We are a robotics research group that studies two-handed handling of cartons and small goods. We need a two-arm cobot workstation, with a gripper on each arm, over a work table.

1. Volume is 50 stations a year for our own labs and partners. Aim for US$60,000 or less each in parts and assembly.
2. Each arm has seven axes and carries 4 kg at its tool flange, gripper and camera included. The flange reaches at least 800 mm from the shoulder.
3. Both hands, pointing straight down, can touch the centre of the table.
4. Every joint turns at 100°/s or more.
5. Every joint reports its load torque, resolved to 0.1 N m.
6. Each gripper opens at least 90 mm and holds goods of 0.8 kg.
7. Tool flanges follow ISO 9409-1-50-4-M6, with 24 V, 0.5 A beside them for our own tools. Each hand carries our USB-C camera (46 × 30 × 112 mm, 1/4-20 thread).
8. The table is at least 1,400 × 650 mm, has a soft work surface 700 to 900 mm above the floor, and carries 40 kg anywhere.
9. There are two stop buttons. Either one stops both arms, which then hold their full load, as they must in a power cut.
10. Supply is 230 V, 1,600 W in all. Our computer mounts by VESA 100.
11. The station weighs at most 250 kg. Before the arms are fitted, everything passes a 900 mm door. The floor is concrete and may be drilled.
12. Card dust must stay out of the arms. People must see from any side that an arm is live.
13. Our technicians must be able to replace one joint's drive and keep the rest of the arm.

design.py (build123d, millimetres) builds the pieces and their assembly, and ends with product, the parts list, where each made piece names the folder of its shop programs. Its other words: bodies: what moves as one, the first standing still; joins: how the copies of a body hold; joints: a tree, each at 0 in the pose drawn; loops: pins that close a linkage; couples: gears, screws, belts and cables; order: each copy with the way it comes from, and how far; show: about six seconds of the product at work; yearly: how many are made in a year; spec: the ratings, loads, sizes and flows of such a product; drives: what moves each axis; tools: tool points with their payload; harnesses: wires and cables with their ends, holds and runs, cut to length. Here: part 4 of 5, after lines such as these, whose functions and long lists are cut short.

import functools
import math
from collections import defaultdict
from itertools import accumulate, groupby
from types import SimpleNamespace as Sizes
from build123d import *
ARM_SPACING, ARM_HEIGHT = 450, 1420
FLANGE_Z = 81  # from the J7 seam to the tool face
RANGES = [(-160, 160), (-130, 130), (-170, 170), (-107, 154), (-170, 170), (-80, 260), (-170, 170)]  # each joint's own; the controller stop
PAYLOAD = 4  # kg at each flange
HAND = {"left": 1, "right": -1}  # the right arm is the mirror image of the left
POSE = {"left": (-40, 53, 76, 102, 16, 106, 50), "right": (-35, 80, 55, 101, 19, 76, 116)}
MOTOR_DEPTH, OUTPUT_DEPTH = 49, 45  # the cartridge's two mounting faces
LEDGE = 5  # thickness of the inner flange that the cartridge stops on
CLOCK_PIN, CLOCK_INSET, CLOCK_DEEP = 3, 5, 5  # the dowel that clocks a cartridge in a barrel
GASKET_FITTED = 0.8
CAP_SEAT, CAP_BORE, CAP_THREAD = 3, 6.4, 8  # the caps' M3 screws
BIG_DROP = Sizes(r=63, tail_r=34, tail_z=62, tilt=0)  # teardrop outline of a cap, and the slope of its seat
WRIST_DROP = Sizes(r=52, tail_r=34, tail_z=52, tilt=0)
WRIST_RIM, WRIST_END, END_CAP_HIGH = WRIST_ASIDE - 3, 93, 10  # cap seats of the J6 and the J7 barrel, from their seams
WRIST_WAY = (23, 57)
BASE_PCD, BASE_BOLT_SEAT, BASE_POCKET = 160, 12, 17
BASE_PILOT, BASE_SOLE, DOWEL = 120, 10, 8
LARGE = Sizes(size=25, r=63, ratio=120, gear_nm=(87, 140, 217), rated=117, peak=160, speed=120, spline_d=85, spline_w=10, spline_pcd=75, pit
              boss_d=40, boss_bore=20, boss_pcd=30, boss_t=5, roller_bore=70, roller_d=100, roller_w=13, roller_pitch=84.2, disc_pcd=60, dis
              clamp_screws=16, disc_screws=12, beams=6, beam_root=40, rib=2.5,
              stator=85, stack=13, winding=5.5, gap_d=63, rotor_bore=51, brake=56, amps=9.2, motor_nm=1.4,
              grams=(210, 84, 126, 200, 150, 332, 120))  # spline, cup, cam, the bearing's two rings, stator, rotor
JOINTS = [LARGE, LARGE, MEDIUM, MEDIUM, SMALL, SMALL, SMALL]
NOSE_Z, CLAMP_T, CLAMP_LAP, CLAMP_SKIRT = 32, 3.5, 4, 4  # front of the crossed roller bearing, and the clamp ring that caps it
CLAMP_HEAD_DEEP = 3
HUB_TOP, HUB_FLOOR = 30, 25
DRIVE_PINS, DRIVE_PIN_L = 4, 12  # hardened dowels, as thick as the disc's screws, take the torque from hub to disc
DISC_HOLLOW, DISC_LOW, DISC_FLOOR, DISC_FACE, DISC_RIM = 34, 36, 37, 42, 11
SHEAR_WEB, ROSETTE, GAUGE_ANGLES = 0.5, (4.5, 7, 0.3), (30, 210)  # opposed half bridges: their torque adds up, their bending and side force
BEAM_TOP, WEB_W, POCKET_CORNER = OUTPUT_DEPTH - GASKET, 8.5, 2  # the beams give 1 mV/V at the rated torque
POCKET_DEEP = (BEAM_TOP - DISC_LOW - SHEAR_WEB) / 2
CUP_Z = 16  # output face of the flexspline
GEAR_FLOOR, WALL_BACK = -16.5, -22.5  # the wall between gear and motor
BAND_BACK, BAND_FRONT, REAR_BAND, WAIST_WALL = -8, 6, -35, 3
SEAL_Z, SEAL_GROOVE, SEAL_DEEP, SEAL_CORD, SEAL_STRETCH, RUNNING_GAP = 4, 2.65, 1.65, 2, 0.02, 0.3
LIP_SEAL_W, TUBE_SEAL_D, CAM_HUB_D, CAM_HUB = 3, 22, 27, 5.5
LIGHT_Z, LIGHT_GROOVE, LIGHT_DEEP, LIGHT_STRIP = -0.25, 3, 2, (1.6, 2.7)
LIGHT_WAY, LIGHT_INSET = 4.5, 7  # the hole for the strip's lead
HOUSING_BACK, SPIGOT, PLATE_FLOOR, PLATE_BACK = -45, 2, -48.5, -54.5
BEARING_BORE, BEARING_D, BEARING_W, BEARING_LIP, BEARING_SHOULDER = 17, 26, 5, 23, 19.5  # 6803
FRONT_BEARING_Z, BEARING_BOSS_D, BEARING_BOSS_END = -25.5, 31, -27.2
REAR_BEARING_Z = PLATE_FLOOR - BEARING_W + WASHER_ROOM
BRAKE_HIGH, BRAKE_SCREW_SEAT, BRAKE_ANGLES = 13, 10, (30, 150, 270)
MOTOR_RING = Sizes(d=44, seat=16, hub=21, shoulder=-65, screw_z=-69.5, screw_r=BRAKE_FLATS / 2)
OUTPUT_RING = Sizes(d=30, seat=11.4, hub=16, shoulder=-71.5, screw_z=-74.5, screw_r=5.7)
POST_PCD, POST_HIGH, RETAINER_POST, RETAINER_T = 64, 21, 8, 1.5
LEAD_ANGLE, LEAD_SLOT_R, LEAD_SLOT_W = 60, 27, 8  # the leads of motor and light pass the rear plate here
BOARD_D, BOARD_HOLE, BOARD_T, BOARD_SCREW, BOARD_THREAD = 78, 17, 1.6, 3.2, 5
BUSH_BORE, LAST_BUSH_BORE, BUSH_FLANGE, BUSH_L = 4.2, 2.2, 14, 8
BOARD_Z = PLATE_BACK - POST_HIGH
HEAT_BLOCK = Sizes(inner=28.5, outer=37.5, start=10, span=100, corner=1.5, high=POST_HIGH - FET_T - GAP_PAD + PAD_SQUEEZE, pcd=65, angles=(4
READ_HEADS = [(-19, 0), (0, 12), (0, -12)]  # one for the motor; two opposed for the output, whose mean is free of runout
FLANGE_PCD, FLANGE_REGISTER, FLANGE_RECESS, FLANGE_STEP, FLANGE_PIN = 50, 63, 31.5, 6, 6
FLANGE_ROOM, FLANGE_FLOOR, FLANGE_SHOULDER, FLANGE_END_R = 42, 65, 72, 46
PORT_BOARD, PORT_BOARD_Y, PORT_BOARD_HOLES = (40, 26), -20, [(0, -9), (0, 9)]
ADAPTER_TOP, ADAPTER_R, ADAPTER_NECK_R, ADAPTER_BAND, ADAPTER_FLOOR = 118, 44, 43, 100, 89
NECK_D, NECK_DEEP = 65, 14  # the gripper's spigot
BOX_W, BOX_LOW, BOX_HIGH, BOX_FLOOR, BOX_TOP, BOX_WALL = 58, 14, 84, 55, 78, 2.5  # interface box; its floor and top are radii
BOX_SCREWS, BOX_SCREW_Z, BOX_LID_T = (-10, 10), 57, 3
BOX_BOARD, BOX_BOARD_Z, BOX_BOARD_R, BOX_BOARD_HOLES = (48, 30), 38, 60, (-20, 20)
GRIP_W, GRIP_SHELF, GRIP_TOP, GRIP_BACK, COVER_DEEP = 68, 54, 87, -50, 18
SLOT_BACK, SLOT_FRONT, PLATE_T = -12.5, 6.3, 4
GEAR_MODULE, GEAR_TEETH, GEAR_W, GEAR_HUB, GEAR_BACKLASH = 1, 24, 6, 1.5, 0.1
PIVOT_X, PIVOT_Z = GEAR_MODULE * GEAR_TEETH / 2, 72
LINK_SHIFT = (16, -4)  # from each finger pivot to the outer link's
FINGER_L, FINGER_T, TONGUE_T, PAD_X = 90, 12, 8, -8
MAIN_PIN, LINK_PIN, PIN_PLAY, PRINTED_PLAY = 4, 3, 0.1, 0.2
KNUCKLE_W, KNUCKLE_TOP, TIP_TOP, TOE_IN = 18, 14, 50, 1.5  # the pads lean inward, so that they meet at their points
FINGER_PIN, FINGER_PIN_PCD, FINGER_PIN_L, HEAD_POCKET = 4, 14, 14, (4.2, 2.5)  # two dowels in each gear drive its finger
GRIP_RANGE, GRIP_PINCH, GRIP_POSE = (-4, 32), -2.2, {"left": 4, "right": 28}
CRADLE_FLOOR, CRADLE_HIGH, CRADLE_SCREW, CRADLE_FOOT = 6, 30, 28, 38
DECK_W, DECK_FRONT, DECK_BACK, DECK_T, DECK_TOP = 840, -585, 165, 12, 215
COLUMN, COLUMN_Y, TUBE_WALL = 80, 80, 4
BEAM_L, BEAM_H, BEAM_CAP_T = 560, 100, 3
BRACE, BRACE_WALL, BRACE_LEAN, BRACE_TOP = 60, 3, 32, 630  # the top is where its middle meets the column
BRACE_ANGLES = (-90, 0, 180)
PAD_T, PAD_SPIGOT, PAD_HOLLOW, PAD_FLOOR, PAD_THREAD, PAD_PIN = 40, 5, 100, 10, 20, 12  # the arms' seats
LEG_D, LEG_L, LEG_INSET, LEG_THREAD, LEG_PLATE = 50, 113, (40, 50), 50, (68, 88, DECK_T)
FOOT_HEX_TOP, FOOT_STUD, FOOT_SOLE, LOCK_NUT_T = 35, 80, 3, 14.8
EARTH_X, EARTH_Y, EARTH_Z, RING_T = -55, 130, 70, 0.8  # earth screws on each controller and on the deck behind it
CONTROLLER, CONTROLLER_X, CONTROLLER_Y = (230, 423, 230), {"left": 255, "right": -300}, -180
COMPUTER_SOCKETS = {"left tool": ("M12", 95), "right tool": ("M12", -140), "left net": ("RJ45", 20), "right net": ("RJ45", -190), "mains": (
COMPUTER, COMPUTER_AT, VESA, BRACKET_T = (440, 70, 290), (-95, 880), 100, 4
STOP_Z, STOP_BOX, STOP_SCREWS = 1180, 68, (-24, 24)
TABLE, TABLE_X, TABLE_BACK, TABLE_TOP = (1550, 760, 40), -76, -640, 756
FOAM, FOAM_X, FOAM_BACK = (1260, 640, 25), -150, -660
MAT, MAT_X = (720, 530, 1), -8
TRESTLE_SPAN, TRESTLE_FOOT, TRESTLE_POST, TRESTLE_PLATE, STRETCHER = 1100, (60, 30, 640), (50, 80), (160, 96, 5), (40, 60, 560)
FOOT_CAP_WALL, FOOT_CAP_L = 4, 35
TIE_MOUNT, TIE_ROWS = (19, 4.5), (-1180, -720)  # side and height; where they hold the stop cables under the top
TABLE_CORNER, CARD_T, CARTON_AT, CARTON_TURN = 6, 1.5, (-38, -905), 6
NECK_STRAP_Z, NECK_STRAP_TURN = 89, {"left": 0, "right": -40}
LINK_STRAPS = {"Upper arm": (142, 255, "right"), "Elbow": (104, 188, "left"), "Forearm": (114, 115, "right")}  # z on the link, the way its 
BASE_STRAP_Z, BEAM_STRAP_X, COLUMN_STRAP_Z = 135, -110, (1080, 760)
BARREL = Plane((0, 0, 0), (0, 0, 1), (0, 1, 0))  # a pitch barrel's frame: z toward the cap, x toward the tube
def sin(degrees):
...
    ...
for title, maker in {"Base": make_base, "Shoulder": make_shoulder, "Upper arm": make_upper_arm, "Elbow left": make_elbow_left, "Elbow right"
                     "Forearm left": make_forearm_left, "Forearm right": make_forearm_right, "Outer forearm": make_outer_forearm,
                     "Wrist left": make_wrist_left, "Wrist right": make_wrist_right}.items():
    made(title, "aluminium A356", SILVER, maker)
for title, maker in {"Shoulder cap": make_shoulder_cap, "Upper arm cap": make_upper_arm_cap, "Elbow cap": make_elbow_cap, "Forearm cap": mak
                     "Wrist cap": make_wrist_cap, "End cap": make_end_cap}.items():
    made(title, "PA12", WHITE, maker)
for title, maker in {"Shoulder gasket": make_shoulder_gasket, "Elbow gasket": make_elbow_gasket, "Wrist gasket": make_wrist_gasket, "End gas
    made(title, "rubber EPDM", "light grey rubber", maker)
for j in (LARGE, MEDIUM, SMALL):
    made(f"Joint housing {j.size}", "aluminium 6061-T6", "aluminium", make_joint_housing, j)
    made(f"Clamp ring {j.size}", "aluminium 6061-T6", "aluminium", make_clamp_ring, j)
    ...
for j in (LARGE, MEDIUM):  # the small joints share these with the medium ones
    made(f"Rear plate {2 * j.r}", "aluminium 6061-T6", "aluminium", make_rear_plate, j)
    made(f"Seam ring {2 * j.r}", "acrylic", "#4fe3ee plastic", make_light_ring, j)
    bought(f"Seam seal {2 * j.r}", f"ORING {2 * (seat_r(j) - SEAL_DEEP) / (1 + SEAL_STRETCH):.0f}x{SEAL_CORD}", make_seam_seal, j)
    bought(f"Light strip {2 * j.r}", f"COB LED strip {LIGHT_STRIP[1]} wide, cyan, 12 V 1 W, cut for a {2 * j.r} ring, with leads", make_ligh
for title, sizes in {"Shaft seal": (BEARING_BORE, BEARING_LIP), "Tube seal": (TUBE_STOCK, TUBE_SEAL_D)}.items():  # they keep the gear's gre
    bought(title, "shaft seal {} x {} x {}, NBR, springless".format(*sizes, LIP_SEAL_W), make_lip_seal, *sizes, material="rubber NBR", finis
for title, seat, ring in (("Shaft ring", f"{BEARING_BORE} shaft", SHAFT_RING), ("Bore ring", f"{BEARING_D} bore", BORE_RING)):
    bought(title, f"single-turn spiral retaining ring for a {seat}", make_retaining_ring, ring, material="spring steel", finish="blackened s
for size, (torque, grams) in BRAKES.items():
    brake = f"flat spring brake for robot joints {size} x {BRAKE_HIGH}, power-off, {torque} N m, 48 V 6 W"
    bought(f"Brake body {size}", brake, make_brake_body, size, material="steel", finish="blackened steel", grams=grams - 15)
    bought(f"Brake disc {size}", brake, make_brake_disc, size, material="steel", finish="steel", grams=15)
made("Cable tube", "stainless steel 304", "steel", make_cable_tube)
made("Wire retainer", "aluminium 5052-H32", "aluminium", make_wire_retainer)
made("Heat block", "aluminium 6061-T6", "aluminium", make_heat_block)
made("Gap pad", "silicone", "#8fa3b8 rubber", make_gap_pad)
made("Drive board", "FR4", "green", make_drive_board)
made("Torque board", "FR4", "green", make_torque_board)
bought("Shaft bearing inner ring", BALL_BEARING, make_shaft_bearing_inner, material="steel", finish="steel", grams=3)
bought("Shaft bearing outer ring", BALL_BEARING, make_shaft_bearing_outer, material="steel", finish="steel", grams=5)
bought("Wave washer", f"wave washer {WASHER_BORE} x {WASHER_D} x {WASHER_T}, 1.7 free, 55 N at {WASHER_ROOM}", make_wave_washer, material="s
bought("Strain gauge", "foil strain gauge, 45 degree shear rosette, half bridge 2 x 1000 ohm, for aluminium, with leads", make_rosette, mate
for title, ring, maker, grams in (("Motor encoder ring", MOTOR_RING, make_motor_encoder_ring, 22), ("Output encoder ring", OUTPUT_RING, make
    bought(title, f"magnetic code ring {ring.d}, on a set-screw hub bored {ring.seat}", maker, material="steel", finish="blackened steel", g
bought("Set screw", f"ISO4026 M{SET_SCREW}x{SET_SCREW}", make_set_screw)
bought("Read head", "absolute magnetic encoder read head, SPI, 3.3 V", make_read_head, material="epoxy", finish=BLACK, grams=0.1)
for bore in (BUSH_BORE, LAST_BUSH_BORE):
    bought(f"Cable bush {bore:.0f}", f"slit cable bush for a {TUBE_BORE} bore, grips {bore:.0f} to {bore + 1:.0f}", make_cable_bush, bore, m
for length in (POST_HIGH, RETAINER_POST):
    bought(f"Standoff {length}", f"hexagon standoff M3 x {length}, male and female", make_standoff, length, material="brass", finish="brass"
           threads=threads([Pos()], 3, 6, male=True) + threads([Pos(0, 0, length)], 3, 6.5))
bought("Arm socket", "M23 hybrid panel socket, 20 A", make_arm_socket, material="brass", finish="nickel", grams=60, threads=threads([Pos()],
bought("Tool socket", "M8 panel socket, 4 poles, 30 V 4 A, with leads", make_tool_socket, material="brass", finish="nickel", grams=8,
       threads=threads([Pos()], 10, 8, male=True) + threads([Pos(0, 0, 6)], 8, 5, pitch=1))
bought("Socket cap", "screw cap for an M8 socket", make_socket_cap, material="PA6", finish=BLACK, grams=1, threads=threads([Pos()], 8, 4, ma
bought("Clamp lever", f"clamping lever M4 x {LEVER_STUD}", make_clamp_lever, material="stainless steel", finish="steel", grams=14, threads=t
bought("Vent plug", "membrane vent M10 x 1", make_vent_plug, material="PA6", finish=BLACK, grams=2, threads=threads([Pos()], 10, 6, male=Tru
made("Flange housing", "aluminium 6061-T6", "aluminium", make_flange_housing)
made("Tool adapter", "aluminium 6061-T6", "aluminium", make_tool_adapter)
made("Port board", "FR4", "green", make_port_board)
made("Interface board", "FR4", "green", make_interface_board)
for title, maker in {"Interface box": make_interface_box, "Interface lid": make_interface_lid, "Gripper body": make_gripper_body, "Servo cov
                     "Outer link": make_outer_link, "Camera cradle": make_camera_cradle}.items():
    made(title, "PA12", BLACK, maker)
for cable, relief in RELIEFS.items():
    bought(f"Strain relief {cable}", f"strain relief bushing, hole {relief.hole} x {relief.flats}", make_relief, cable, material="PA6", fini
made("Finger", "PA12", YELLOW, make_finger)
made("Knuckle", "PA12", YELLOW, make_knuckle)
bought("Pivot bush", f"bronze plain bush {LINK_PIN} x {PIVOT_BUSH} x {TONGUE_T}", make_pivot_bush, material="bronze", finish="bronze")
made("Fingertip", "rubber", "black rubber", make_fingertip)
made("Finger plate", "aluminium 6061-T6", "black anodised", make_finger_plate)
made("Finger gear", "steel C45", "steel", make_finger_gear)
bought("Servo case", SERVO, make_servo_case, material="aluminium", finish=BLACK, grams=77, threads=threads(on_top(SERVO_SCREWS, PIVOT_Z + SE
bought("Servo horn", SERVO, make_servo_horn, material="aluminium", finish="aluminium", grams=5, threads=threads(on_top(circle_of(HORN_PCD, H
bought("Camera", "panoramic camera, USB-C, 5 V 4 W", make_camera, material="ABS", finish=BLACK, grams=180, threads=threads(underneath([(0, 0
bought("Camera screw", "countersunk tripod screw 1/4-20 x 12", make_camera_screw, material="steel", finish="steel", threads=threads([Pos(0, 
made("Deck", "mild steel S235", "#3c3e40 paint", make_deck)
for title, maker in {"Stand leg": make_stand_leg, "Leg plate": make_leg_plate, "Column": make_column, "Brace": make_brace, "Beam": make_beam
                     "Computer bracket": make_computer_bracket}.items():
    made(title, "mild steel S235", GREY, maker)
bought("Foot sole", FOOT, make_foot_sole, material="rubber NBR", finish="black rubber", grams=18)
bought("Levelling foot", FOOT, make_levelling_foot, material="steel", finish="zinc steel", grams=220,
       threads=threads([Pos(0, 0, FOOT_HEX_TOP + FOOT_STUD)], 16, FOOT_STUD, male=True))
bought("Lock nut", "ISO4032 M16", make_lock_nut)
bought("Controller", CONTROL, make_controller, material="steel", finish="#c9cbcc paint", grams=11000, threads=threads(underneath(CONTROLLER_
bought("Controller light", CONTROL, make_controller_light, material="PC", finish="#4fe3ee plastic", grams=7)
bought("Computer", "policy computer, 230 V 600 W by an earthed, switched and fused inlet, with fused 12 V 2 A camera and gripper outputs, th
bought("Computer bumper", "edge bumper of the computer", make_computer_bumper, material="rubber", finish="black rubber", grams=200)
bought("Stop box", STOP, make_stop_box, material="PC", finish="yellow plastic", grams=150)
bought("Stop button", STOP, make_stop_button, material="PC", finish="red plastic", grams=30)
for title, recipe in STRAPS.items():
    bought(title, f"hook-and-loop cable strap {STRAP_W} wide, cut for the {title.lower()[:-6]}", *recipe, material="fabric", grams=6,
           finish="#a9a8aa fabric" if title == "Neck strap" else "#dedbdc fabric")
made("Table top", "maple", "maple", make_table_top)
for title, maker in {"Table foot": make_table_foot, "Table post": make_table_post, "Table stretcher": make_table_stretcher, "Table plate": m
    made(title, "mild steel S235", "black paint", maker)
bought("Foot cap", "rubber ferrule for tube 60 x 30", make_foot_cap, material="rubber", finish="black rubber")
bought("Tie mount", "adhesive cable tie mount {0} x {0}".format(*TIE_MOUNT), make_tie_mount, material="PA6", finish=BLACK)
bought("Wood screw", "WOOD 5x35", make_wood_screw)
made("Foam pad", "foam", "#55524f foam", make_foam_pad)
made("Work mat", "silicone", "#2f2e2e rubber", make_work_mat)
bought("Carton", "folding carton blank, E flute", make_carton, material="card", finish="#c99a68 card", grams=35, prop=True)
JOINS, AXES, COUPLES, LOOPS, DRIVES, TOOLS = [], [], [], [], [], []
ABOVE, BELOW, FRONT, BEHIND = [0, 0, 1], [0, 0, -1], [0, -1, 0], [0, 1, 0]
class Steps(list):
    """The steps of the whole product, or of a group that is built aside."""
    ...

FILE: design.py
def build_cartridge(name, j, fixed, output, housed, driven):
    """One joint's motor, gear, bearings, seals, brake, encoders, torque sensor, light and boards. fixed and output are the frames of its two halves."""
    steps, rotor_body, front, rear, flip = Steps(), name + " rotor", way(fixed), way(fixed, z=-1), Rot(180, 0, 0)
    c = Sizes(name=name, j=j, fixed=fixed, output=output, steps=steps)
    c.housing = steps.one(f"Joint housing {j.size}", fixed, housed)
    steps.one(f"Seam seal {2 * j.r}", fixed * Pos(0, 0, -SEAL_Z - SEAL_GROOVE / 2), housed, rear, 45)
    c.light = steps.wound(f"Light strip {2 * j.r}", fixed, housed, glue=c.housing)
    steps.one(f"Seam ring {2 * j.r}", fixed, housed, front, 45, glue=c.housing)
    steps.one("Shaft bearing outer ring", fixed * Pos(0, 0, FRONT_BEARING_Z), housed, rear, 35)
    front_race = steps.also("Shaft bearing inner ring", fixed * Pos(0, 0, FRONT_BEARING_Z), rotor_body)
    steps.one("Bore ring", fixed * Pos(0, 0, BORE_GROOVE[1]), housed, rear, 25)
    c.stator = steps.one(f"Stator {j.size}", fixed, housed, rear, 35, glue=c.housing)
    aside = Steps()
    shaft = aside.one(f"Motor shaft {j.size}", fixed, rotor_body, press=front_race)
    c.rotor = aside.one(f"Rotor {j.size}", fixed, rotor_body, front, 50, glue=shaft)
    aside.one("Shaft bearing inner ring", fixed * Pos(0, 0, REAR_BEARING_Z), rotor_body, rear, 25, press=shaft)
    aside.also("Shaft bearing outer ring", fixed * Pos(0, 0, REAR_BEARING_Z), housed)
    steps.group(name + " shaft", aside, rear, 50)
    aside = Steps()
    c.plate = aside.one(f"Rear plate {2 * j.r}", fixed, housed)
    aside.one("Wave washer", fixed * Pos(0, 0, PLATE_FLOOR - BEARING_W), housed, front, 15)
    steps.group(name + " rear plate", aside, rear, 35)
    steps.screws("ISO10642", 3, 10, within(fixed, underneath(plate_screws(j), -MOTOR_DEPTH)), housed)
    c.brake = steps.one(f"Brake body {j.brake}", fixed * Pos(0, 0, PLATE_BACK) * Rot(0, 180, 0), housed, rear, 25)
    steps.also(f"Brake disc {j.brake}", fixed * Pos(0, 0, PLATE_BACK) * Rot(0, 180, 0), rotor_body)
    steps.screws("ISO4762", 3, 16, within(fixed, underneath(brake_screws(j.brake), PLATE_BACK - BRAKE_SCREW_SEAT)), housed)
    steps.code_ring("Motor encoder ring", MOTOR_RING, fixed, rotor_body)

    on_bearing, on_cam = (fixed * Pos(0, 0, z) for z in shaft_rings(j))
    steps.one("Shaft ring", on_bearing, rotor_body, front, 55)
    steps.one("Shaft seal", fixed * Pos(0, 0, GEAR_FLOOR - LIP_SEAL_W), housed, front, 55, press=c.housing)
    steps.one(f"Circular spline {j.size}", fixed, housed, front, 55)
    steps.screws("ISO4762", j.gear_m, 4 * j.gear_m, within(fixed, on_top(spline_screws(j), spline_front(j))), housed)
    c.cam = steps.one(f"Wave generator {j.size}", fixed, rotor_body, front, 55, press=shaft)
    steps.one("Shaft ring", on_cam, rotor_body, front, 55)
    steps.one("Tube seal", on_cam * Pos(0, 0, CAM_HUB - LIP_SEAL_W), rotor_body, front, 55, press=c.cam)
    aside = Steps()
    hub = aside.one(f"Output hub {j.size}", output, driven)
    for place in within(output, on_top(drive_pins(j), HUB_TOP + DRIVE_PIN_L / 2)):
        aside.pin(j.disc_m, DRIVE_PIN_L, place, driven, hub, standard="ISO8734")
    aside.one("Cable tube", output, driven, rear, 15, press=hub)
    aside.one(f"Roller bearing inner ring {j.size}", output, driven, front, 20)
    aside.also(f"Roller bearing outer ring {j.size}", fixed, housed)
    aside.one(f"Friction shim {j.size}", output, driven, rear, 100)
    c.cup = aside.one(f"Flexspline {j.size}", output, driven, rear, 100)
    aside.screws("ISO4762", j.gear_m, 4 + 2 * j.gear_m, within(output, underneath(cup_screws(j), CUP_Z - j.boss_t)), driven, 90)
    steps.group(name + " output", aside, front, 120)
    aside = Steps()
    clamp = aside.one(f"Clamp ring {j.size}", fixed, housed)
    aside.one(f"Output seal {j.size}", fixed * Pos(0, 0, NOSE_Z + CLAMP_T) * flip, housed, front, 10, press=clamp)
    steps.group(name + " clamp ring", aside, front, 10)
    steps.screws("ISO4762", 3, 12, within(fixed, on_top(clamp_screws(j), NOSE_Z + CLAMP_T - CLAMP_HEAD_DEEP)), housed)
    aside, c.face = Steps(), output * TORQUE_DECK
    c.disc = aside.one(f"Torque disc {j.size}", output, driven)
    c.webs = [output * Rot(0, 0, angle) * Pos(beam_span(j)[0], 0, BEAM_TOP - POCKET_DEEP) for angle in GAUGE_ANGLES]
    c.gauges = aside.many("Strain gauge", c.webs, driven, front, 10)
    JOINS.extend([gauge, c.disc, "glue"] for gauge in c.gauges)
    aside.one(f"Disc membrane {j.size}", output * Pos(0, 0, BEAM_TOP), driven, front, 10, glue=c.disc)
    steps.group(name + " sensor", aside, front, 15)
    steps.screws("ISO4762", j.disc_m, 4 * j.disc_m, within(output, on_top(disc_screws(j), DISC_FLOOR)), driven)
    c.bundle = LAST_BUSH_BORE if name.endswith("J7") else BUSH_BORE
    c.bush = steps.one(f"Cable bush {c.bundle:.0f}", output, driven, front, 20, press=c.disc)
    c.amplifier = steps.one("Torque board", c.face, driven, front, 10)
    steps.screws("ISO7380", 3, 6, within(c.face, on_top(TORQUE_SCREWS, BOARD_T)), driven)

    steps.code_ring("Output encoder ring", OUTPUT_RING, output, driven)
    block = steps.one("Heat block", fixed * BLOCK_SEAT, housed, rear, 30)
    steps.screws("ISO4762", 3, 16, within(fixed * BLOCK_SEAT, on_top(BLOCK_SCREWS, HEAT_BLOCK.seat)), housed)
    steps.one("Gap pad", fixed * BLOCK_SEAT * Pos(0, 0, HEAT_BLOCK.high), housed, rear, 10, glue=block)
    steps.many(f"Standoff {POST_HIGH}", within(fixed, underneath(POSTS, PLATE_BACK)), housed, rear, 30)
    aside, c.deck = Steps(), fixed * Pos(0, 0, BOARD_Z) * flip
    c.board = aside.one("Drive board", c.deck, housed)
    JOINS.extend([head, c.board, "solder"] for head in aside.many("Read head", within(c.deck, on_top(READ_HEADS, 0)), housed, front, 5))
    steps.group(name + " board", aside, rear, 15)
    steps.many(f"Standoff {RETAINER_POST}", within(c.deck, on_top(POSTS[1:], BOARD_T)), housed, rear, 15)
    c.retainer = steps.one("Wire retainer", c.deck * Pos(0, 0, BOARD_T + RETAINER_POST), housed, rear, 10)
    c.last = steps.screws("ISO7380", 3, 6, within(c.deck, on_top(POSTS[:1], BOARD_T) + on_top(POSTS[1:], BOARD_T + RETAINER_POST + RETAINER_T)), housed)[-1]
    return c


def fasten(steps, link, mouth, r, depth, body, radial):
    """The screws between a cartridge and a link; mouth is the link's seam, its z into the link. Countersinks clock a roll joint, a dowel a barrel."""
    if radial:
        return steps.screws("ISO10642", 4, 10, within(mouth, screw_ring(r)), body, finish=BRIGHT)
    plate = depth - OUTPUT_DEPTH
    steps.pin(CLOCK_PIN, LEDGE + plate + CLOCK_DEEP, mouth * on_top(clock_pin(r), depth + LEDGE)[0], body, link, deep=60)
    return steps.screws("ISO4762", 4, 16 if plate else 10, within(mouth, on_top(axial_screws(r), depth + LEDGE)), body)


def close_barrel(steps, cap, seal, drop, seat, body):
    steps.one(seal, seat * Rot(0, -drop.tilt, 0), body, way(seat), 45)
    lid = seat * Pos(0, 0, GASKET_FITTED / cos(drop.tilt))
    steps.one(cap, lid, body, way(seat), 45)
    steps.screws("ISO4762", 3, 10, [lid * Pos(x, y, x * tan(drop.tilt) + CAP_SEAT) for x, y in cap_screws(drop)], body)


def build_gripper(side, palm, body):
    steps, ahead, back, opening = Steps(), way(palm, 0, 1, 0), way(palm, 0, -1, 0), GRIP_POSE[side]
    g = Sizes(steps=steps, palm=palm)
    g.body = steps.one("Gripper body", palm, body)
    steps.inserts(GRIP_INSERTS, palm, body, g.body)
    g.servo = steps.one("Servo case", palm, body, back, 45)
    gear_place = Pos(0, -FINGER_T / 2 - GEAR_W, 0) * Rot(-90, 0, 0)
    horn = steps.also("Servo horn", palm * Pos(PIVOT_X, 0, PIVOT_Z) * Rot(0, opening, 0) * gear_place * Pos(0, 0, -GEAR_HUB), f"{side} finger")
    steps.screws("ISO4762", 2.5, 8, within(palm, on_top(SERVO_SCREWS, GRIP_TOP)), body)
    gears = []
    for s, finger in ((1, f"{side} finger"), (-1, f"{side} thumb")):
        link, knuckle, turn, axis = finger + " link", finger + " knuckle", Rot(0, 0, 90 - 90 * s), way(palm, 0, s, 0)
        root = palm * Pos(s * PIVOT_X, 0, PIVOT_Z) * Rot(0, s * opening, 0)
        stay = palm * Pos(s * LINK_X, 0, LINK_Z) * Rot(0, s * opening, 0)
        end = root * Pos(0, 0, FINGER_L) * Rot(0, -s * opening, 0) * turn
        aside, wheel = Steps(), root * gear_place
        gears.append(aside.one("Finger gear", wheel, finger))
        dowels = [aside.pin(FINGER_PIN, FINGER_PIN_L, place, finger, gears[-1]) for place in within(wheel, on_top(FINGER_PINS, FINGER_PIN_L))]
        steps.group(finger + " gear", aside, ahead, 25)
        if s > 0:
            steps.screws("ISO4762", 2, 12, within(wheel, on_top(HORN_SCREWS, GEAR_W)), finger)
        aside = Steps()
        lever = aside.one("Finger", root, finger)
        JOINS.extend([lever, dowel, "press"] for dowel in dowels)
        aside.one("Pivot bush", root * across(0, FINGER_L), finger, ahead, 15, glue=lever)
        joint = aside.one("Knuckle", end, knuckle, way(palm), 25)
        bushed = Steps()
        outer = bushed.one("Outer link", stay * turn, link)
        JOINS.extend([bush, outer, "glue"] for bush in bushed.many("Pivot bush", [stay * across(0, z) for z in (0, FINGER_L)], link, ahead, 20))
        aside.group(link + " with bushes", bushed, way(stay, z=-1), 15)
        for x, z in ((0, 0), LINK_SHIFT):
            aside.pin(LINK_PIN, KNUCKLE_W, end * across(x, z, KNUCKLE_W / 2), knuckle, joint, "glue")
        aside.one("Fingertip", end * TIP_SEAT, knuckle, way(end * TIP_SEAT), 35, glue=joint)
        steps.group(finger + " linkage", aside, ahead, 25)
        AXES.extend([{"name": finger, "type": "hinge", "on": body, "moves": finger, "at": point(root), "axis": axis, **({"range": [a - opening for a in GRIP_RANGE]} if s > 0 else {})},
                     {"name": link, "type": "hinge", "on": body, "moves": link, "at": point(stay), "axis": axis},
                     {"name": knuckle, "type": "hinge", "on": finger, "moves": knuckle, "at": point(end), "axis": axis}])
        LOOPS.append({"between": [knuckle, link], "at": point(stay, 0, 0, FINGER_L), "axis": axis})
    COUPLES.append({"follows": f"{side} thumb", "drive": f"{side} finger", "ratio": 1, "between": gears[::-1]})
    DRIVES.append({"joint": f"{side} finger", "by": [g.servo, horn], "rated": 1.6, "peak": 4.1, "speed": 270})
    aside, face = Steps(), SLOT_FRONT + PLATE_T
    plate = aside.one("Finger plate", palm * from_behind(0, 0, face), body)
    for x, z, diameter, length in ((-PIVOT_X, PIVOT_Z, MAIN_PIN, 30), (PIVOT_X, PIVOT_Z, MAIN_PIN, 22), (-LINK_X, LINK_Z, LINK_PIN, 24), (LINK_X, LINK_Z, LINK_PIN, 24)):
        aside.pin(diameter, length, palm * across(x, z, face), body, plate)
    steps.group(f"{side} finger plate", aside, ahead, 32)
    steps.screws("ISO7380", 4, 12, within(palm, [across(x, z, face) for x, z in PLATE_SCREWS]), body, finish=BRIGHT)
    aside, foot = Steps(), palm * CAMERA_PLANE.location
    g.lens = foot * Pos(0, 0, CRADLE_FLOOR) * Rot(0, 0, 90 - 90 * HAND[side])
    aside.one("Camera cradle", foot, body)
    g.camera = aside.one("Camera", g.lens, body, way(foot), CRADLE_HIGH)
    aside.one("Camera screw", foot * Rot(180, 0, 0), body, way(foot, z=-1), 20)
    steps.group(f"{side} camera", aside, way(foot), 30)
    steps.screws("ISO4762", 3, 12, within(foot, on_top([(-CRADLE_SCREW, 0), (CRADLE_SCREW, 0)], CRADLE_FLOOR)), body)
    return g


def build_flange(arm, body):
    """The flange section, with its socket, vent and board, as it is wired on the bench."""
    steps, inward = Steps(), way(arm.flange, z=-1)
    arm.copies["Flange housing"] = steps.one("Flange housing", arm.flange, body)
    arm.port, vent = within(arm.flange, PORTS)
    arm.tool_socket = steps.one("Tool socket", arm.port, body, way(arm.port), 20)
    steps.one("Socket cap", arm.port * Pos(0, 0, 6), body, way(arm.port), 20)
    steps.one("Vent plug", vent, body, way(vent), 20)
    steps.many(f"Standoff {RETAINER_POST}", within(arm.flange, PORT_POSTS), body, inward, FLANGE_FLOOR + 10)
    deck = arm.flange * PORT_DECK * Pos(0, 0, RETAINER_POST)
    arm.port_board = steps.one("Port board", deck, body, inward, FLANGE_FLOOR)
    arm.port_fitted = steps.screws("ISO7380", 3, 6, within(deck, on_top(PORT_BOARD_HOLES, BOARD_T)), body)[-1]
    return steps


def build_arm(steps, side, pad):
    h, frames, lies = HAND[side], arm_frames(side), link_places(side)
    bodies = ["stand", *(f"{side} link {k}" for k in range(1, 8))]
    half_turn = Rot(0, 0, 90 - 90 * h)
    arm = Sizes(side=side, lies=lies, foot=frames[0] * half_turn, flange=frames[7] * half_turn, joints=[], bodies=bodies, copies={})
    lies["Flange housing"] = arm.flange
    pitch = {name: place * BARREL.location for name, place in lies.items()}
    roll = {name: lies[name] * roll_plane(link, h).location for name, link in LINKS.items()}
    # for each joint: the seam of the link before it, the link after it, and that link's seam
    chain = [(arm.foot * BASE_SEAM.location, "Shoulder", roll["Shoulder"]), (pitch["Shoulder"], "Upper arm", pitch["Upper arm"]), (roll["Upper arm"], "Elbow", roll["Elbow"]),
             (pitch["Elbow"], "Forearm", pitch["Forearm"]), (roll["Forearm"], "Outer forearm", roll["Outer forearm"]), (pitch["Outer forearm"], "Wrist", pitch["Wrist"]),
             (lies["Wrist"] * tool_barrel(h).location, "Flange housing", arm.flange)]
    steps.pin(DOWEL, PAD_PIN + DOWEL, arm.foot * Pos(*BASE_DOWEL[0], DOWEL), "stand", pad)
    arm.copies["Base"] = steps.one("Base", arm.foot, "stand", FRONT, 20)
    steps.screws("ISO4762", 8, 30, within(arm.foot, on_top(BASE_BOLTS, BASE_BOLT_SEAT)), "stand")
    arm.inlet = arm.foot * BASE_SOCKET.location
    arm.socket = steps.one("Arm socket", arm.inlet, "stand", way(arm.inlet), 20)
    for k, (j, (before, link, after)) in enumerate(zip(JOINTS, chain)):
        name, parent, child, flip = f"{side} J{k + 1}", bodies[k], bodies[k + 1], Rot(180, 0, 0)
        carried = link == "Wrist"  # the wrist houses the motors of both J6 and J7
        c = build_cartridge(name, j, after * flip, before, child, parent) if carried else build_cartridge(name, j, before * flip, after, parent, child)
        depths = (OUTPUT_DEPTH, MOTOR_DEPTH) if carried else (MOTOR_DEPTH, OUTPUT_DEPTH)
        steps.group(name + " cartridge", c.steps, way(after), 100)
        fasten(steps, list(arm.copies.values())[-1], before, j.r, depths[0], parent, radial=k in (0, 2, 4))
        if link == "Flange housing":
            steps.group(f"{side} flange section", build_flange(arm, child), way(after), 100)
        else:
            arm.copies[link] = steps.one(link if link in PIECES else f"{link} {side}", lies[link], child, way(after), 100)
        c.closed = fasten(steps, arm.copies[link], after, j.r, depths[1], child, radial=k % 2 == 0)[-1]
        hinge = {"type": "hinge", "at": point(after), "axis": way(frames[k + 1], 0, h * (k % 2), h * (1 - k % 2))}
        AXES.extend([{"name": name, "on": parent, "moves": child, **hinge, "range": [end - POSE[side][k] for end in RANGES[k]]},
                     {"name": name + " rotor", "on": child if carried else parent, "moves": name + " rotor", **hinge}])
        COUPLES.append({"follows": name + " rotor", "drive": name, "ratio": j.ratio if carried else -j.ratio, "between": [c.cam, c.cup], "unit": True})
        DRIVES.append({"joint": name, "by": [c.stator, c.rotor], "rated": j.rated, "peak": j.peak, "speed": j.speed, "brake": True})
        arm.joints.append(c)

    tool, out, flange = bodies[7], way(arm.flange), arm.copies["Flange housing"]
    TOOLS.append({"on": flange, "at": point(arm.flange, 0, 0, FLANGE_Z), "payload_kg": PAYLOAD})
    steps.pin(FLANGE_PIN, 16, arm.flange * Pos(*FLANGE_DOWEL[0], FLANGE_Z + FLANGE_PIN), tool, flange)
    arm.adapter = steps.one("Tool adapter", frames[7], tool, out, 20)
    steps.screws("ISO4762", 6, 16, within(arm.flange, on_top(FLANGE_BOLTS, ADAPTER_FLOOR)), tool)
    arm.gripper = build_gripper(side, frames[7] * Pos(0, 0, ADAPTER_TOP), tool)
    steps.group(f"{side} gripper", arm.gripper.steps, out, NECK_DEEP + 2)
    steps.screws("ISO10642", 4, 16, within(frames[7], KEY_SCREW), tool, finish=BRIGHT)
    steps.one("Clamp lever", frames[7] * LEVER, tool, way(frames[7] * LEVER), 40)
    JOINS.append([arm.adapter, arm.gripper.body, "clamp"])
    arm.saddle = arm.flange * BOX_PLANE.location
    arm.box = steps.one("Interface box", arm.saddle, tool, way(arm.saddle), 20)
    steps.inserts(BOX_INSERTS, arm.saddle, tool, arm.box)
    steps.screws("ISO4762", 4, 10, within(arm.saddle, on_top([(x, BOX_SCREW_Z) for x in BOX_SCREWS], BOX_FLOOR)), tool)
    arm.reliefs = [steps.one(f"Strain relief {cable}", arm.saddle * place, tool, way(arm.saddle * place), 12, snap=arm.box) for place, cable in BOX_RELIEFS]
    arm.board = steps.one("Interface board", arm.saddle * Pos(0, BOX_BOARD_Z, BOX_BOARD_R), tool, way(arm.saddle), 25)
    arm.last = steps.screws("ISO7380", 3, 8, within(arm.saddle, on_top([(x, BOX_BOARD_Z) for x in BOX_BOARD_HOLES], BOX_BOARD_R + BOARD_T)), tool)[-1]
    return arm


def close_arm(steps, arm):
    """The caps and lids, which go on once the wires are in."""
    h, tool = HAND[arm.side], arm.bodies[7]
    for (name, link), body in zip(LINKS.items(), arm.bodies[1:]):
        seal = "Shoulder gasket" if link.cap.drop is BIG_DROP else "Elbow gasket"
        close_barrel(steps, f"{name.replace('Outer f', 'F')} cap", seal, link.cap.drop, arm.lies[name] * head_plane(link, h).location * Pos(0, 0, link.rim), body)
    close_barrel(steps, "Wrist cap", "Wrist gasket", WRIST_DROP, arm.lies["Wrist"] * BARREL.location * Pos(0, 0, WRIST_RIM), arm.bodies[6])
    close_barrel(steps, "End cap", "End gasket", WRIST_DROP, arm.lies["Wrist"] * tool_barrel(h).location * Pos(0, 0, WRIST_END), arm.bodies[6])
    steps.one("Interface lid", arm.saddle * Pos(0, 0, BOX_TOP), tool, way(arm.saddle), 10)
    steps.screws("ISO7380", 3, 10, within(arm.saddle, on_top(BOX_CORNERS, BOX_TOP + BOX_LID_T)), tool)
    steps.one("Servo cover", arm.gripper.palm, tool, way(arm.gripper.palm, 0, -1, 0), 20)
    steps.screws("ISO4762", 3, 10, within(arm.gripper.palm, [from_behind(x, z, GRIP_BACK - CAP_SEAT) for x, z in COVER_SCREWS]), tool)


def fit_stop(steps, place):
    box = steps.one("Stop box", place, "stand", way(place))
    steps.also("Stop button", place, "stand")
    steps.screws("ISO4762", 4, 12, [place * Pos(x, 0, 4) for x in STOP_SCREWS], "stand")
    return Sizes(name=box, place=place)

def build_stand(steps):
    s = Sizes(pads={})
    s.deck = steps.one("Deck", Pos(0, 0, DECK_TOP - DECK_T), "stand")
    s.post = Pos(0, COLUMN_Y, DECK_TOP)
    s.column = steps.one("Column", s.post, "stand", ABOVE, weld=s.deck)
    for angle in BRACE_ANGLES:
        outward = s.post * Rot(0, 0, angle)
        brace = steps.one("Brace", outward * Pos(COLUMN / 2 + BRACE_L * sin(BRACE_LEAN), 0, 0) * Rot(0, -BRACE_LEAN, 0), "stand", way(outward, 1, 0, 1), weld=s.deck)
        JOINS.append([brace, s.column, "weld"])
    s.head = Plane((0, COLUMN_Y, ARM_HEIGHT), (0, 1, 0), (1, 0, 0)).location
    s.beam = steps.one("Beam", s.head * Pos(0, 0, -BEAM_L / 2), "stand", ABOVE, weld=s.column)
    for side, h in HAND.items():
        steps.one("Beam cap", s.head * Rot(90 - 90 * h, 0, 0) * Pos(0, 0, BEAM_L / 2), "stand", [h, 0, 0], weld=s.beam)
        s.pads[side] = steps.one("Beam pad", Pos(h * ARM_SPACING / 2, PAD_T, ARM_HEIGHT) * Rot(90, 0, 90 - 90 * h), "stand", FRONT, weld=s.beam)
    bracket = Pos(0, COLUMN_Y + COLUMN / 2, COMPUTER_AT[1]) * Rot(-90, 0, 0)
    steps.one("Computer bracket", bracket, "stand", BEHIND, weld=s.column)
    feet = [Pos(x, y, 0) * Rot(0, 0, 180 * (x > 0)) for x, y in DECK_LEGS]  # their lugs point inward
    for k, place in enumerate(feet, 1):
        leg, foot = Steps(), Steps()
        plate = leg.one("Leg plate", place * Pos(0, 0, LEG_TOP), "stand")
        leg.one("Stand leg", place * Pos(0, 0, LEG_TOP - LEG_L), "stand", BELOW, weld=plate)
        foot.one("Levelling foot", place, "stand")
        foot.also("Foot sole", place, "stand")
        foot.one("Lock nut", place * Pos(0, 0, LEG_TOP - LEG_L - LOCK_NUT_T), "stand", ABOVE, FOOT_STUD)
        leg.group(f"foot {k}", foot, BELOW, LEG_THREAD)
        steps.group(f"leg {k}", leg, BELOW, 20)
        steps.screws("ISO7380", 8, 25, within(place, on_top(LEG_SCREWS, DECK_TOP)), "stand", finish=BRIGHT)
    s.controllers, s.earths = {}, {}
    for side, x in CONTROLLER_X.items():
        place = Pos(x, CONTROLLER_Y, DECK_TOP)
        s.controllers[side] = steps.one("Controller", place, "stand", ABOVE)
        for light in within(place, SIDE_LIGHTS):
            steps.also("Controller light", light, "stand")
        steps.screws("ISO4762", 8, 25, within(place, underneath(CONTROLLER_FEET, -DECK_T)), "stand", LEG_L + DECK_T)
        faces = [place * CONTROLLER_EARTH, Pos(x + EARTH_X, EARTH_Y, DECK_TOP)]
        s.earths[side] = list(zip(steps.screws("ISO4762", 4, 10, [face * Pos(0, 0, RING_T) for face in faces], "stand"), faces))
    s.screen = bracket * Pos(0, 0, BRACKET_T)
    aside = Steps()
    s.computer = aside.one("Computer", s.screen, "stand")
    aside.one("Computer bumper", s.screen, "stand", FRONT, 20, glue=s.computer)
    steps.group("computer", aside, BEHIND, 30)
    steps.screws("ISO4762", 4, 12, within(bracket, underneath(VESA_SCREWS, 0)), "stand")
    s.stop = fit_stop(steps, s.post * STOP_PLANE.location)
    return s


def build_table(steps):
    aside, middle, feet = Steps(), Pos(TABLE_X, TABLE_Y, 0), []
    stretcher = aside.one("Table stretcher", middle * Plane((-(TRESTLE_SPAN - TRESTLE_POST[0]) / 2, 0, STRETCHER[2]), (0, 1, 0), (1, 0, 0)).location, "stand")
    for side in (-1, 1):
        trestle = middle * Pos(side * TRESTLE_SPAN / 2, 0, 0)
        post = aside.one("Table post", trestle * Pos(0, 0, FOOT_CAP_WALL + TRESTLE_FOOT[1]), "stand", [side, 0, 0], weld=stretcher)
        feet.append((aside.one("Table foot", trestle * Pos(0, TRESTLE_FOOT[2] / 2, TRESTLE_FOOT_Z) * Rot(90, 0, 0), "stand", BELOW, weld=post), trestle))
        aside.one("Table plate", trestle * Pos(0, 0, TRESTLE_TOP - TRESTLE_PLATE[2]), "stand", ABOVE, weld=post)
    for foot, trestle in feet:
        for s in (-1, 1):
            aside.one("Foot cap", trestle * Pos(0, s * TRESTLE_FOOT[2] / 2, TRESTLE_FOOT_Z) * Rot(-90 * s, 0, 0), "stand", [0, s, 0], FOOT_CAP_L + 5, press=foot)
    top = aside.one("Table top", middle * Pos(0, 0, TRESTLE_TOP), "stand", ABOVE)
    bracket = middle * Pos(0, 0, TRESTLE_TOP) * BRACKET_PLACE
    aside.one("Stop bracket", bracket, "stand", BELOW)
    aside.many("Wood screw", within(middle, underneath(TABLE_PILOTS, TRESTLE_TOP - TRESTLE_PLATE[2])), "stand", BELOW, 40)
    stop = fit_stop(aside, bracket * BRACKET_FACE)
    ties = {}
    for side, h in HAND.items():
        places = underneath(zip((stop.place.position.X + 90 * h, CONTROLLER_X[side]), TIE_ROWS), TRESTLE_TOP)
        ties[side] = [(aside.one("Tie mount", place, "stand", BELOW, glue=top), place) for place in places]
    steps.group("table", aside, FRONT, 100)
    foam = steps.one("Foam pad", Pos(FOAM_X, FOAM_BACK - FOAM[1] / 2, TABLE_TOP), "stand", ABOVE, rests=top)
    mat = steps.one("Work mat", Pos(MAT_X, FOAM_BACK - MAT[1] / 2, TABLE_TOP + FOAM[2]), "stand", ABOVE, rests=foam)
    return Sizes(mat=mat, ties=ties, stop=stop)


ORDER = Steps()
STAND = build_stand(ORDER)
ARMS = [build_arm(ORDER, side, STAND.pads[side]) for side in HAND]
LEFT = ARMS[0]


def strap(piece, place, body, round_copy):
    return Sizes(name=ORDER.wound(piece, place, body, tie=round_copy), place=place)


COLUMN_STRAPS = [strap("Column strap", Pos(0, COLUMN_Y, z), "stand", STAND.column) for z in COLUMN_STRAP_Z]
BEAM_STRAP = strap("Beam strap", STAND.head * Pos(0, 0, BEAM_STRAP_X), "stand", STAND.beam)
BASE_STRAP = strap("Base strap", LEFT.foot * Pos(0, 0, BASE_STRAP_Z), "stand", LEFT.copies["Base"])
NECK_STRAPS = {arm.side: strap("Neck strap", arm.flange * Pos(0, 0, NECK_STRAP_Z) * Rot(0, 0, NECK_STRAP_TURN[arm.side]), arm.bodies[7], arm.adapter) for arm in ARMS}
ARM_STRAPS = {name: strap(f"{name} strap", arm.lies[name], arm.bodies[1 + list(LINKS).index(name)], arm.copies[name])
              for arm in ARMS for name, (_, _, side) in LINK_STRAPS.items() if side == arm.side}
for arm in ARMS:
    close_arm(ORDER, arm)
BENCH = build_table(ORDER)
ORDER.one("Carton", Pos(*CARTON_AT, TABLE_TOP + FOAM[2] + MAT[2]) * Rot(0, 0, CARTON_TURN), "stand", FRONT, 10, rests=BENCH.mat)


# ================================================================ wiring
# Rails, for each arm:
#   230 V, 2.5 A from the mains to its controller, and to the computer.
#   48 V, 10 A from the controller by the M23 cable to the base, and from board to board through each joint's tube, with CAN FD beside it.
#   Two more 48 V rails, each behind the controller's safety relays and a 2 A fuse, go the same way: one feeds the gate drivers, the other the brake coils and the gate buffer's enable.
#   Each drive board makes 3.3 V from the motors' rail, and 12 V for its gates and its ring of light from the gate rail.
#   The port board makes a fused 24 V, 0.5 A from the gate rail for the tool socket; the CAN pair ends at J7.
#   12 V, 2 A twice from the computer by the sleeved tool cable to the interface board, each with its own return.
# Each drive board runs its motor (J4), brake (J5, behind a 0.5 A fuse), light (J6), winding thermistor (J7) and torque board (J3), and carries the read heads of both encoders.
# The torque board feeds the bridge of two strain gauge rosettes, converts it to 24 bits and sends it on a serial line.
# The interface board makes 5 V for the camera (J2, JST PH), and feeds the gripper's servo (J3, JST EH); neither plug mates with the other's socket.
# The controller ends the CAN pair at one end; at the other, the solder jumper of the J7 board is closed.
# Each controller earths its arm through the M23 shell, and the stand by a lead to the deck.
# Either stop button opens two channels to each controller, which drops the brake rail, the gate rail and the grippers' enable.
# Each of these rails alone takes the torque off and shuts the brakes, whatever the motors feed back.
# Every drive reads both cut-offs back, and the controller drops each rail in turn before it starts, so that a short to a live wire is found.
# The wires lie loose in each tube, and untwisted at the middle of the joint's range.
# The leads to J1, J3 and J5 reach 60 mm or more out of their links, and are plugged before the cartridge goes in. Those of J5 and J6 meet in a plug pair under the outer forearm's cap.
HARNESSES = []
POWER_WIRE, RAIL_WIRE, PAIR_WIRE = "AWG20 PTFE flex", "AWG26 PTFE flex", "AWG26 PTFE flex twisted pair"
BUS = [("+48V", POWER_WIRE, "red"), ("GND", POWER_WIRE, "black"), ("BRAKE_48V", RAIL_WIRE, "orange"), ("CANH", PAIR_WIRE, "yellow"),
       ("+48V", POWER_WIRE, "red"), ("GND", POWER_WIRE, "black"), ("GATE_48V", RAIL_WIRE, "violet"), ("CANL", PAIR_WIRE, "green")]
TORQUE_WIRES = [("TORQUE_ASK", "twisted pair blue"), ("TORQUE_DATA", "twisted pair white"), ("+3V3", "twisted pair orange"), ("GND", "twisted pair grey")]  # each line is twisted with a rail
GAUGE_WIRES = {"J2": ("GND", "BRIDGE_P", "+3V3"), "J3": ("+3V3", "BRIDGE_N", "GND")}  # the two rosettes are fed opposite ways
BUS_AMPS = (4.5, 3.5, 2.5, 2, 1.5, 1, 0.8)  # in each supply wire on its way to a joint
ALIKE = "not told apart: a board's two bus sockets are wired alike, so either plug may take either"
PLUG_PAIR = Pos(0, 58, 42)  # in the outer forearm
# free lengths
CUT = Sizes(plug=50, torque=32, tube=146, amplifier=30, gauge={25: 33, 20: 22, 17: 21}, motor={25: 48, 20: 52, 17: 55}, brake={56: 41, 48: 46}, light={63: 115, 52: 108}, thermistor=72,
            base=210, links=(190, 300, 170, 290), pair=(135, 75), wrist=140, flange=130, port=50,
            column=325, in_box=28, stripped=23, neck={"left": 200, "right": 240}, camera={"left": 135, "right": 155}, servo={"left": 190, "right": 210}, tool={"left": 510, "right": 540},
            arm={"left": 530, "right": 495}, stop={"left": 445, "right": 505}, network={"left": 660, "right": 495}, earth=130, enable=690,
            from_stop=185, under_table={"left": 490, "right": 735}, from_table=640)


def points(frame, *spots):
    return [point(frame, *spot) for spot in spots]


def end(copy, by, mouth, **more):
    return {"on": copy, "by": by, "at": point(mouth), "out": way(mouth), "row": way(mouth, 1, 0, 0), **more}


def grip(copy, place):
    return {"by": copy, "at": point(place), "along": way(place)}


def harness(name, after=None, **words):
    HARNESSES.append({"name": name, **({"after": after} if after else {}), "ends": {}, "holds": {}, "runs": [], "wires": [], **words})
    return HARNESSES[-1]


def bus_wires(start, stop, amps):
    load = {POWER_WIRE: amps, RAIL_WIRE: 0.9, PAIR_WIRE: 0.05}
    return [[net, f"{start}.{pin}", f"{stop}.{pin}", f"{size} {colour}", load[size]] for pin, (net, size, colour) in enumerate(BUS, 1)]


def wire_cartridge(c):
    j, slot, side = c.j, c.fixed * Rot(0, 0, LEAD_ANGLE), c.fixed * Rot(0, 0, LEAD_ANGLE + 12)
    winding = slot * Pos((j.stator + j.gap_d) / 4, 0, stack_front(j) - j.stack - j.winding) * Rot(180, 0, 90)
    harness(c.name + " motor", c.last, ends={"motor": end(c.stator, "lead", winding, pitch=1.8), "drive": {"board": c.board, "ref": "J4", "fitted_in_place": True}},
            runs=[["motor", CUT.motor[j.size], *points(slot, (33, 0, -60), (35, -2, BOARD_Z)), "drive"]],
            wires=[[net, f"motor.{pin}", f"drive.{pin}", f"AWG{18 if j is LARGE else 20} PTFE {colour}", j.amps] for pin, net, colour in zip((1, 2, 3), "UVW", ("red", "white", "blue"))])
    harness(c.name + " brake", c.last, ends={"brake": end(c.brake, "lead", side * Pos(j.brake / 2, 0, PLATE_BACK - 7) * Rot(0, 90, 90), pitch=1), "drive": {"board": c.board, "ref": "J5"}},
            runs=[["brake", CUT.brake[j.brake], point(slot, 39, 2, BOARD_Z), "drive"]],
            wires=[["COIL_48V", "brake.1", "drive.1", "AWG26 PTFE orange", 0.13], ["BRAKE", "brake.2", "drive.2", "AWG26 PTFE brown", 0.13]])
    hole = seat_r(j) - LIGHT_INSET
    harness(c.name + " light", c.last,
            ends={"strip": end(c.light, "lead", slot * Pos(hole, 0, LIGHT_Z - 0.5) * Rot(180, 0, 90), pitch=0.8), "drive": {"board": c.board, "ref": "J6", "fitted_in_place": True}},
            runs=[["strip", CUT.light[j.r], *points(slot, (hole, 0, REAR_BAND), (hole, 0, HOUSING_BACK), (hole - 3, -2, -MOTOR_DEPTH), (hole - 3, -3, -58), (38, -5, BOARD_Z)), "drive"]],
            wires=[["+12V", "strip.1", "drive.1", "AWG30 PTFE red", 0.09], ["LIGHT", "strip.2", "drive.2", "AWG30 PTFE black", 0.09]])
    bead = slot * Pos(j.gap_d / 2 + 2.5, 0, stack_front(j) - j.stack - j.winding) * Rot(180, 0, 90)
    harness(c.name + " thermistor", c.last, ends={"bead": end(c.stator, "lead", bead, pitch=0.8), "drive": {"board": c.board, "ref": "J7"}},
            runs=[["bead", CUT.thermistor, *points(slot, (33, -3, -60), (36, -6, BOARD_Z)), point(c.deck, 30, -17, 12), "drive"]],
            wires=[["WINDING_T", "bead.1", "drive.1", "AWG30 PTFE yellow", 0.001], ["GND", "bead.2", "drive.2", "AWG30 PTFE grey", 0.001]])
    for gauge, web, (pads, nets) in zip(c.gauges, c.webs, GAUGE_WIRES.items()):
        harness(f"{c.name} gauge {pads}", c.last, ends={"gauge": end(gauge, "lead", web * Pos(0, 0, ROSETTE[2]) * Rot(0, 0, 90), pitch=0.8), "board": {"board": c.amplifier, "ref": pads, "out": way(web, 1, 0, 1)}},
                runs=[["gauge", CUT.gauge[j.size], point(web, -4, 0, 9), "board"]],
                wires=[[net, f"gauge.{pin}", f"board.{pin}", f"AWG34 PTFE {colour}", 0.002] for pin, net, colour in zip((1, 2, 3), nets, ("green", "white", "yellow"))])


def through_joint(loom, c):
    """Leads a harness from a joint's board through its tube, with the torque board's wires. Gives the names of its plug and of the bush."""
    plug, tie, bush, amplifier, gauge = (f"{c.name[-2:]}_{word}" for word in ("bus", "tie", "bush", "amplifier", "torque"))
    over = BOARD_T + RETAINER_POST + RETAINER_T + c.bundle / 2
    loom["ends"] |= {plug: {"board": c.board, "ref": "J2", "fitted_in_place": True, "keyed": ALIKE}, gauge: {"board": c.board, "ref": "J3", "fitted_in_place": True},
                     amplifier: {"board": c.amplifier, "ref": "J1", "fitted_in_place": True}}
    loom["holds"] |= {tie: {"tie": c.retainer, "at": point(c.deck, POSTS[1][0] - 5.7, 0, over), "along": way(c.deck, 1, 0, 0)}, bush: grip(c.bush, c.output * Pos(0, 0, DISC_FLOOR - 2))}
    loom["runs"] += [[plug, CUT.plug, *points(c.deck, (-26, -16, 7), (-33, -7, 11)), tie], [gauge, CUT.torque, point(c.deck, -32, -4, 8), tie],
                     [tie, CUT.tube, *points(c.deck, (-5, 0, 11), (0, 0, -2), (0, 0, -50)), bush], [bush, CUT.amplifier, point(c.face, 0, 3, 5), amplifier]]
    loom["wires"] += [[net, f"{gauge}.{pin}", f"{amplifier}.{pin}", f"AWG30 PTFE flex {colour}", 0.01] for pin, (net, colour) in enumerate(TORQUE_WIRES, 1)]
    return plug, bush


def link_side(c):
    return {"board": c.board, "ref": "J1", "fitted_in_place": True, "keyed": ALIKE}


def wire_arm(arm):
    h, joints = HAND[arm.side], arm.joints
    out_of_barrel, into_barrel, into_tube = [(5, 0, 51), (25, -3, 58), (52, 0, 57)], [(75, 0, -22), (58, 6, -6), (42, 15, 6)], [(14, 12, 40), (24, 17, 17)]
    service_loop = [(20, -15, 45), (0, -28, 36), (-22, -12, 32), (-20, 14, 30), (2, 22, 30), (22, 19, 18)]
    for c in joints:
        wire_cartridge(c)
    harness(f"{arm.side} base", arm.socket, ends={"inlet": end(arm.socket, "lead", arm.inlet * Pos(0, 0, -12) * Rot(180, 0, 0), pitch=1.5), "next": link_side(joints[0])},
            runs=[{"via": ["inlet", CUT.base, point(arm.inlet, 0, 0, -45), *points(joints[0].deck, *into_tube), "next"], "cover": "braid"}], wires=bus_wires("inlet", "next", BUS_AMPS[0]))
    for k, (c, following) in enumerate(zip(joints[:5], joints[1:])):
        loom = harness(c.name + " bus", c.last)
        plug, bush = through_joint(loom, c)
        if k == 4:  # J6 is entered from its output, so its own lead comes to meet this one
            pair, tail = arm.lies["Outer forearm"] * PLUG_PAIR, harness(following.name + " bus", following.last)
            far_plug, far_bush = through_joint(tail, following)
            for half, other, mouth in ((loom, tail, pair), (tail, loom, pair * Rot(180, 0, 0))):
                half["ends"]["next"] = {"by": "Micro-Fit 2x4", "at": point(mouth), "out": way(mouth), "row": way(mouth, 1, 0, 0), "mates": other["name"] + ".next",
                                        "body": arm.bodies[5], "after": following.closed, "fitted_in_place": True}
            tail["runs"].append([far_bush, CUT.pair[1], point(following.output, *out_of_barrel[0]), "next"])
            tail["wires"] += bus_wires("next", far_plug, BUS_AMPS[k + 1])
            loom["runs"].append([bush, CUT.pair[0], *points(arm.lies["Outer forearm"], (20, 25, 115), (12, 45, 90)), "next"])
        else:
            loom["ends"]["next"] = link_side(following)
            route = points(c.output, *out_of_barrel) + points(following.deck, *service_loop) if k % 2 else points(following.deck, *into_barrel)
            loom["runs"].append({"via": [bush, CUT.links[k], *route, "next"], "cover": "braid"})
        loom["wires"] += bus_wires(plug, "next", BUS_AMPS[k + 1])
    route = points(arm.lies["Wrist"], (7 + 12 * h, 74, 42), (h * WRIST_WAY[0], WRIST_WAY[1] + 3, 50), (h * WRIST_WAY[0], WRIST_WAY[1], 62), (h * 34, 64 + 8 * h, 67))
    harness(f"{arm.side} wrist", joints[6].closed, ends={"J6": link_side(joints[5]), "J7": link_side(joints[6])},
            runs=[["J6", CUT.wrist, *route, "J7"]], wires=bus_wires("J6", "J7", BUS_AMPS[6]))
    loom = harness(joints[6].name + " bus", joints[6].last)
    plug, bush = through_joint(loom, joints[6])
    loom["ends"]["port"] = {"board": arm.port_board, "ref": "J1", "fitted_in_place": True}
    loom["runs"].append([bush, CUT.flange, *points(arm.flange, (8, -2, 49), (30, -6, 50), (36, 10, 52), (26, 26, 54), (14, 20, 54)), "port"])
    loom["wires"] += [[BUS[pin - 1][0], f"{plug}.{pin}", f"port.{k}", f"{RAIL_WIRE} {BUS[pin - 1][2]}", 0.3] for k, pin in enumerate((7, 6), 1)]
    harness(f"{arm.side} tool socket", arm.port_fitted, runs=[["socket", CUT.port, "board"]],
            ends={"socket": end(arm.tool_socket, "lead", arm.port * Pos(0, 0, -8) * Rot(180, 0, 90), pitch=1.2), "board": {"board": arm.port_board, "ref": "J2"}},
            wires=[["+24V", "socket.1", "board.1", "AWG26 PTFE brown", 0.5], ["GND", "socket.3", "board.3", "AWG26 PTFE blue", 0.5]])


def column_holds(side, use):
    x, y, _ = COLUMN_EYES[side, use]
    return {level: grip(band.name, band.place * Pos(x, y, 0)) for level, band in zip(("high", "low"), COLUMN_STRAPS)}


def link_hold(name):
    band = ARM_STRAPS[name]
    return grip(band.name, band.place * Pos(strap_eye(strap_rows(name), *LINK_STRAPS[name][:2])))


def computer_end(use):
    return end(STAND.computer, COMPUTER_SOCKETS[use][0], STAND.screen * computer_socket(use))
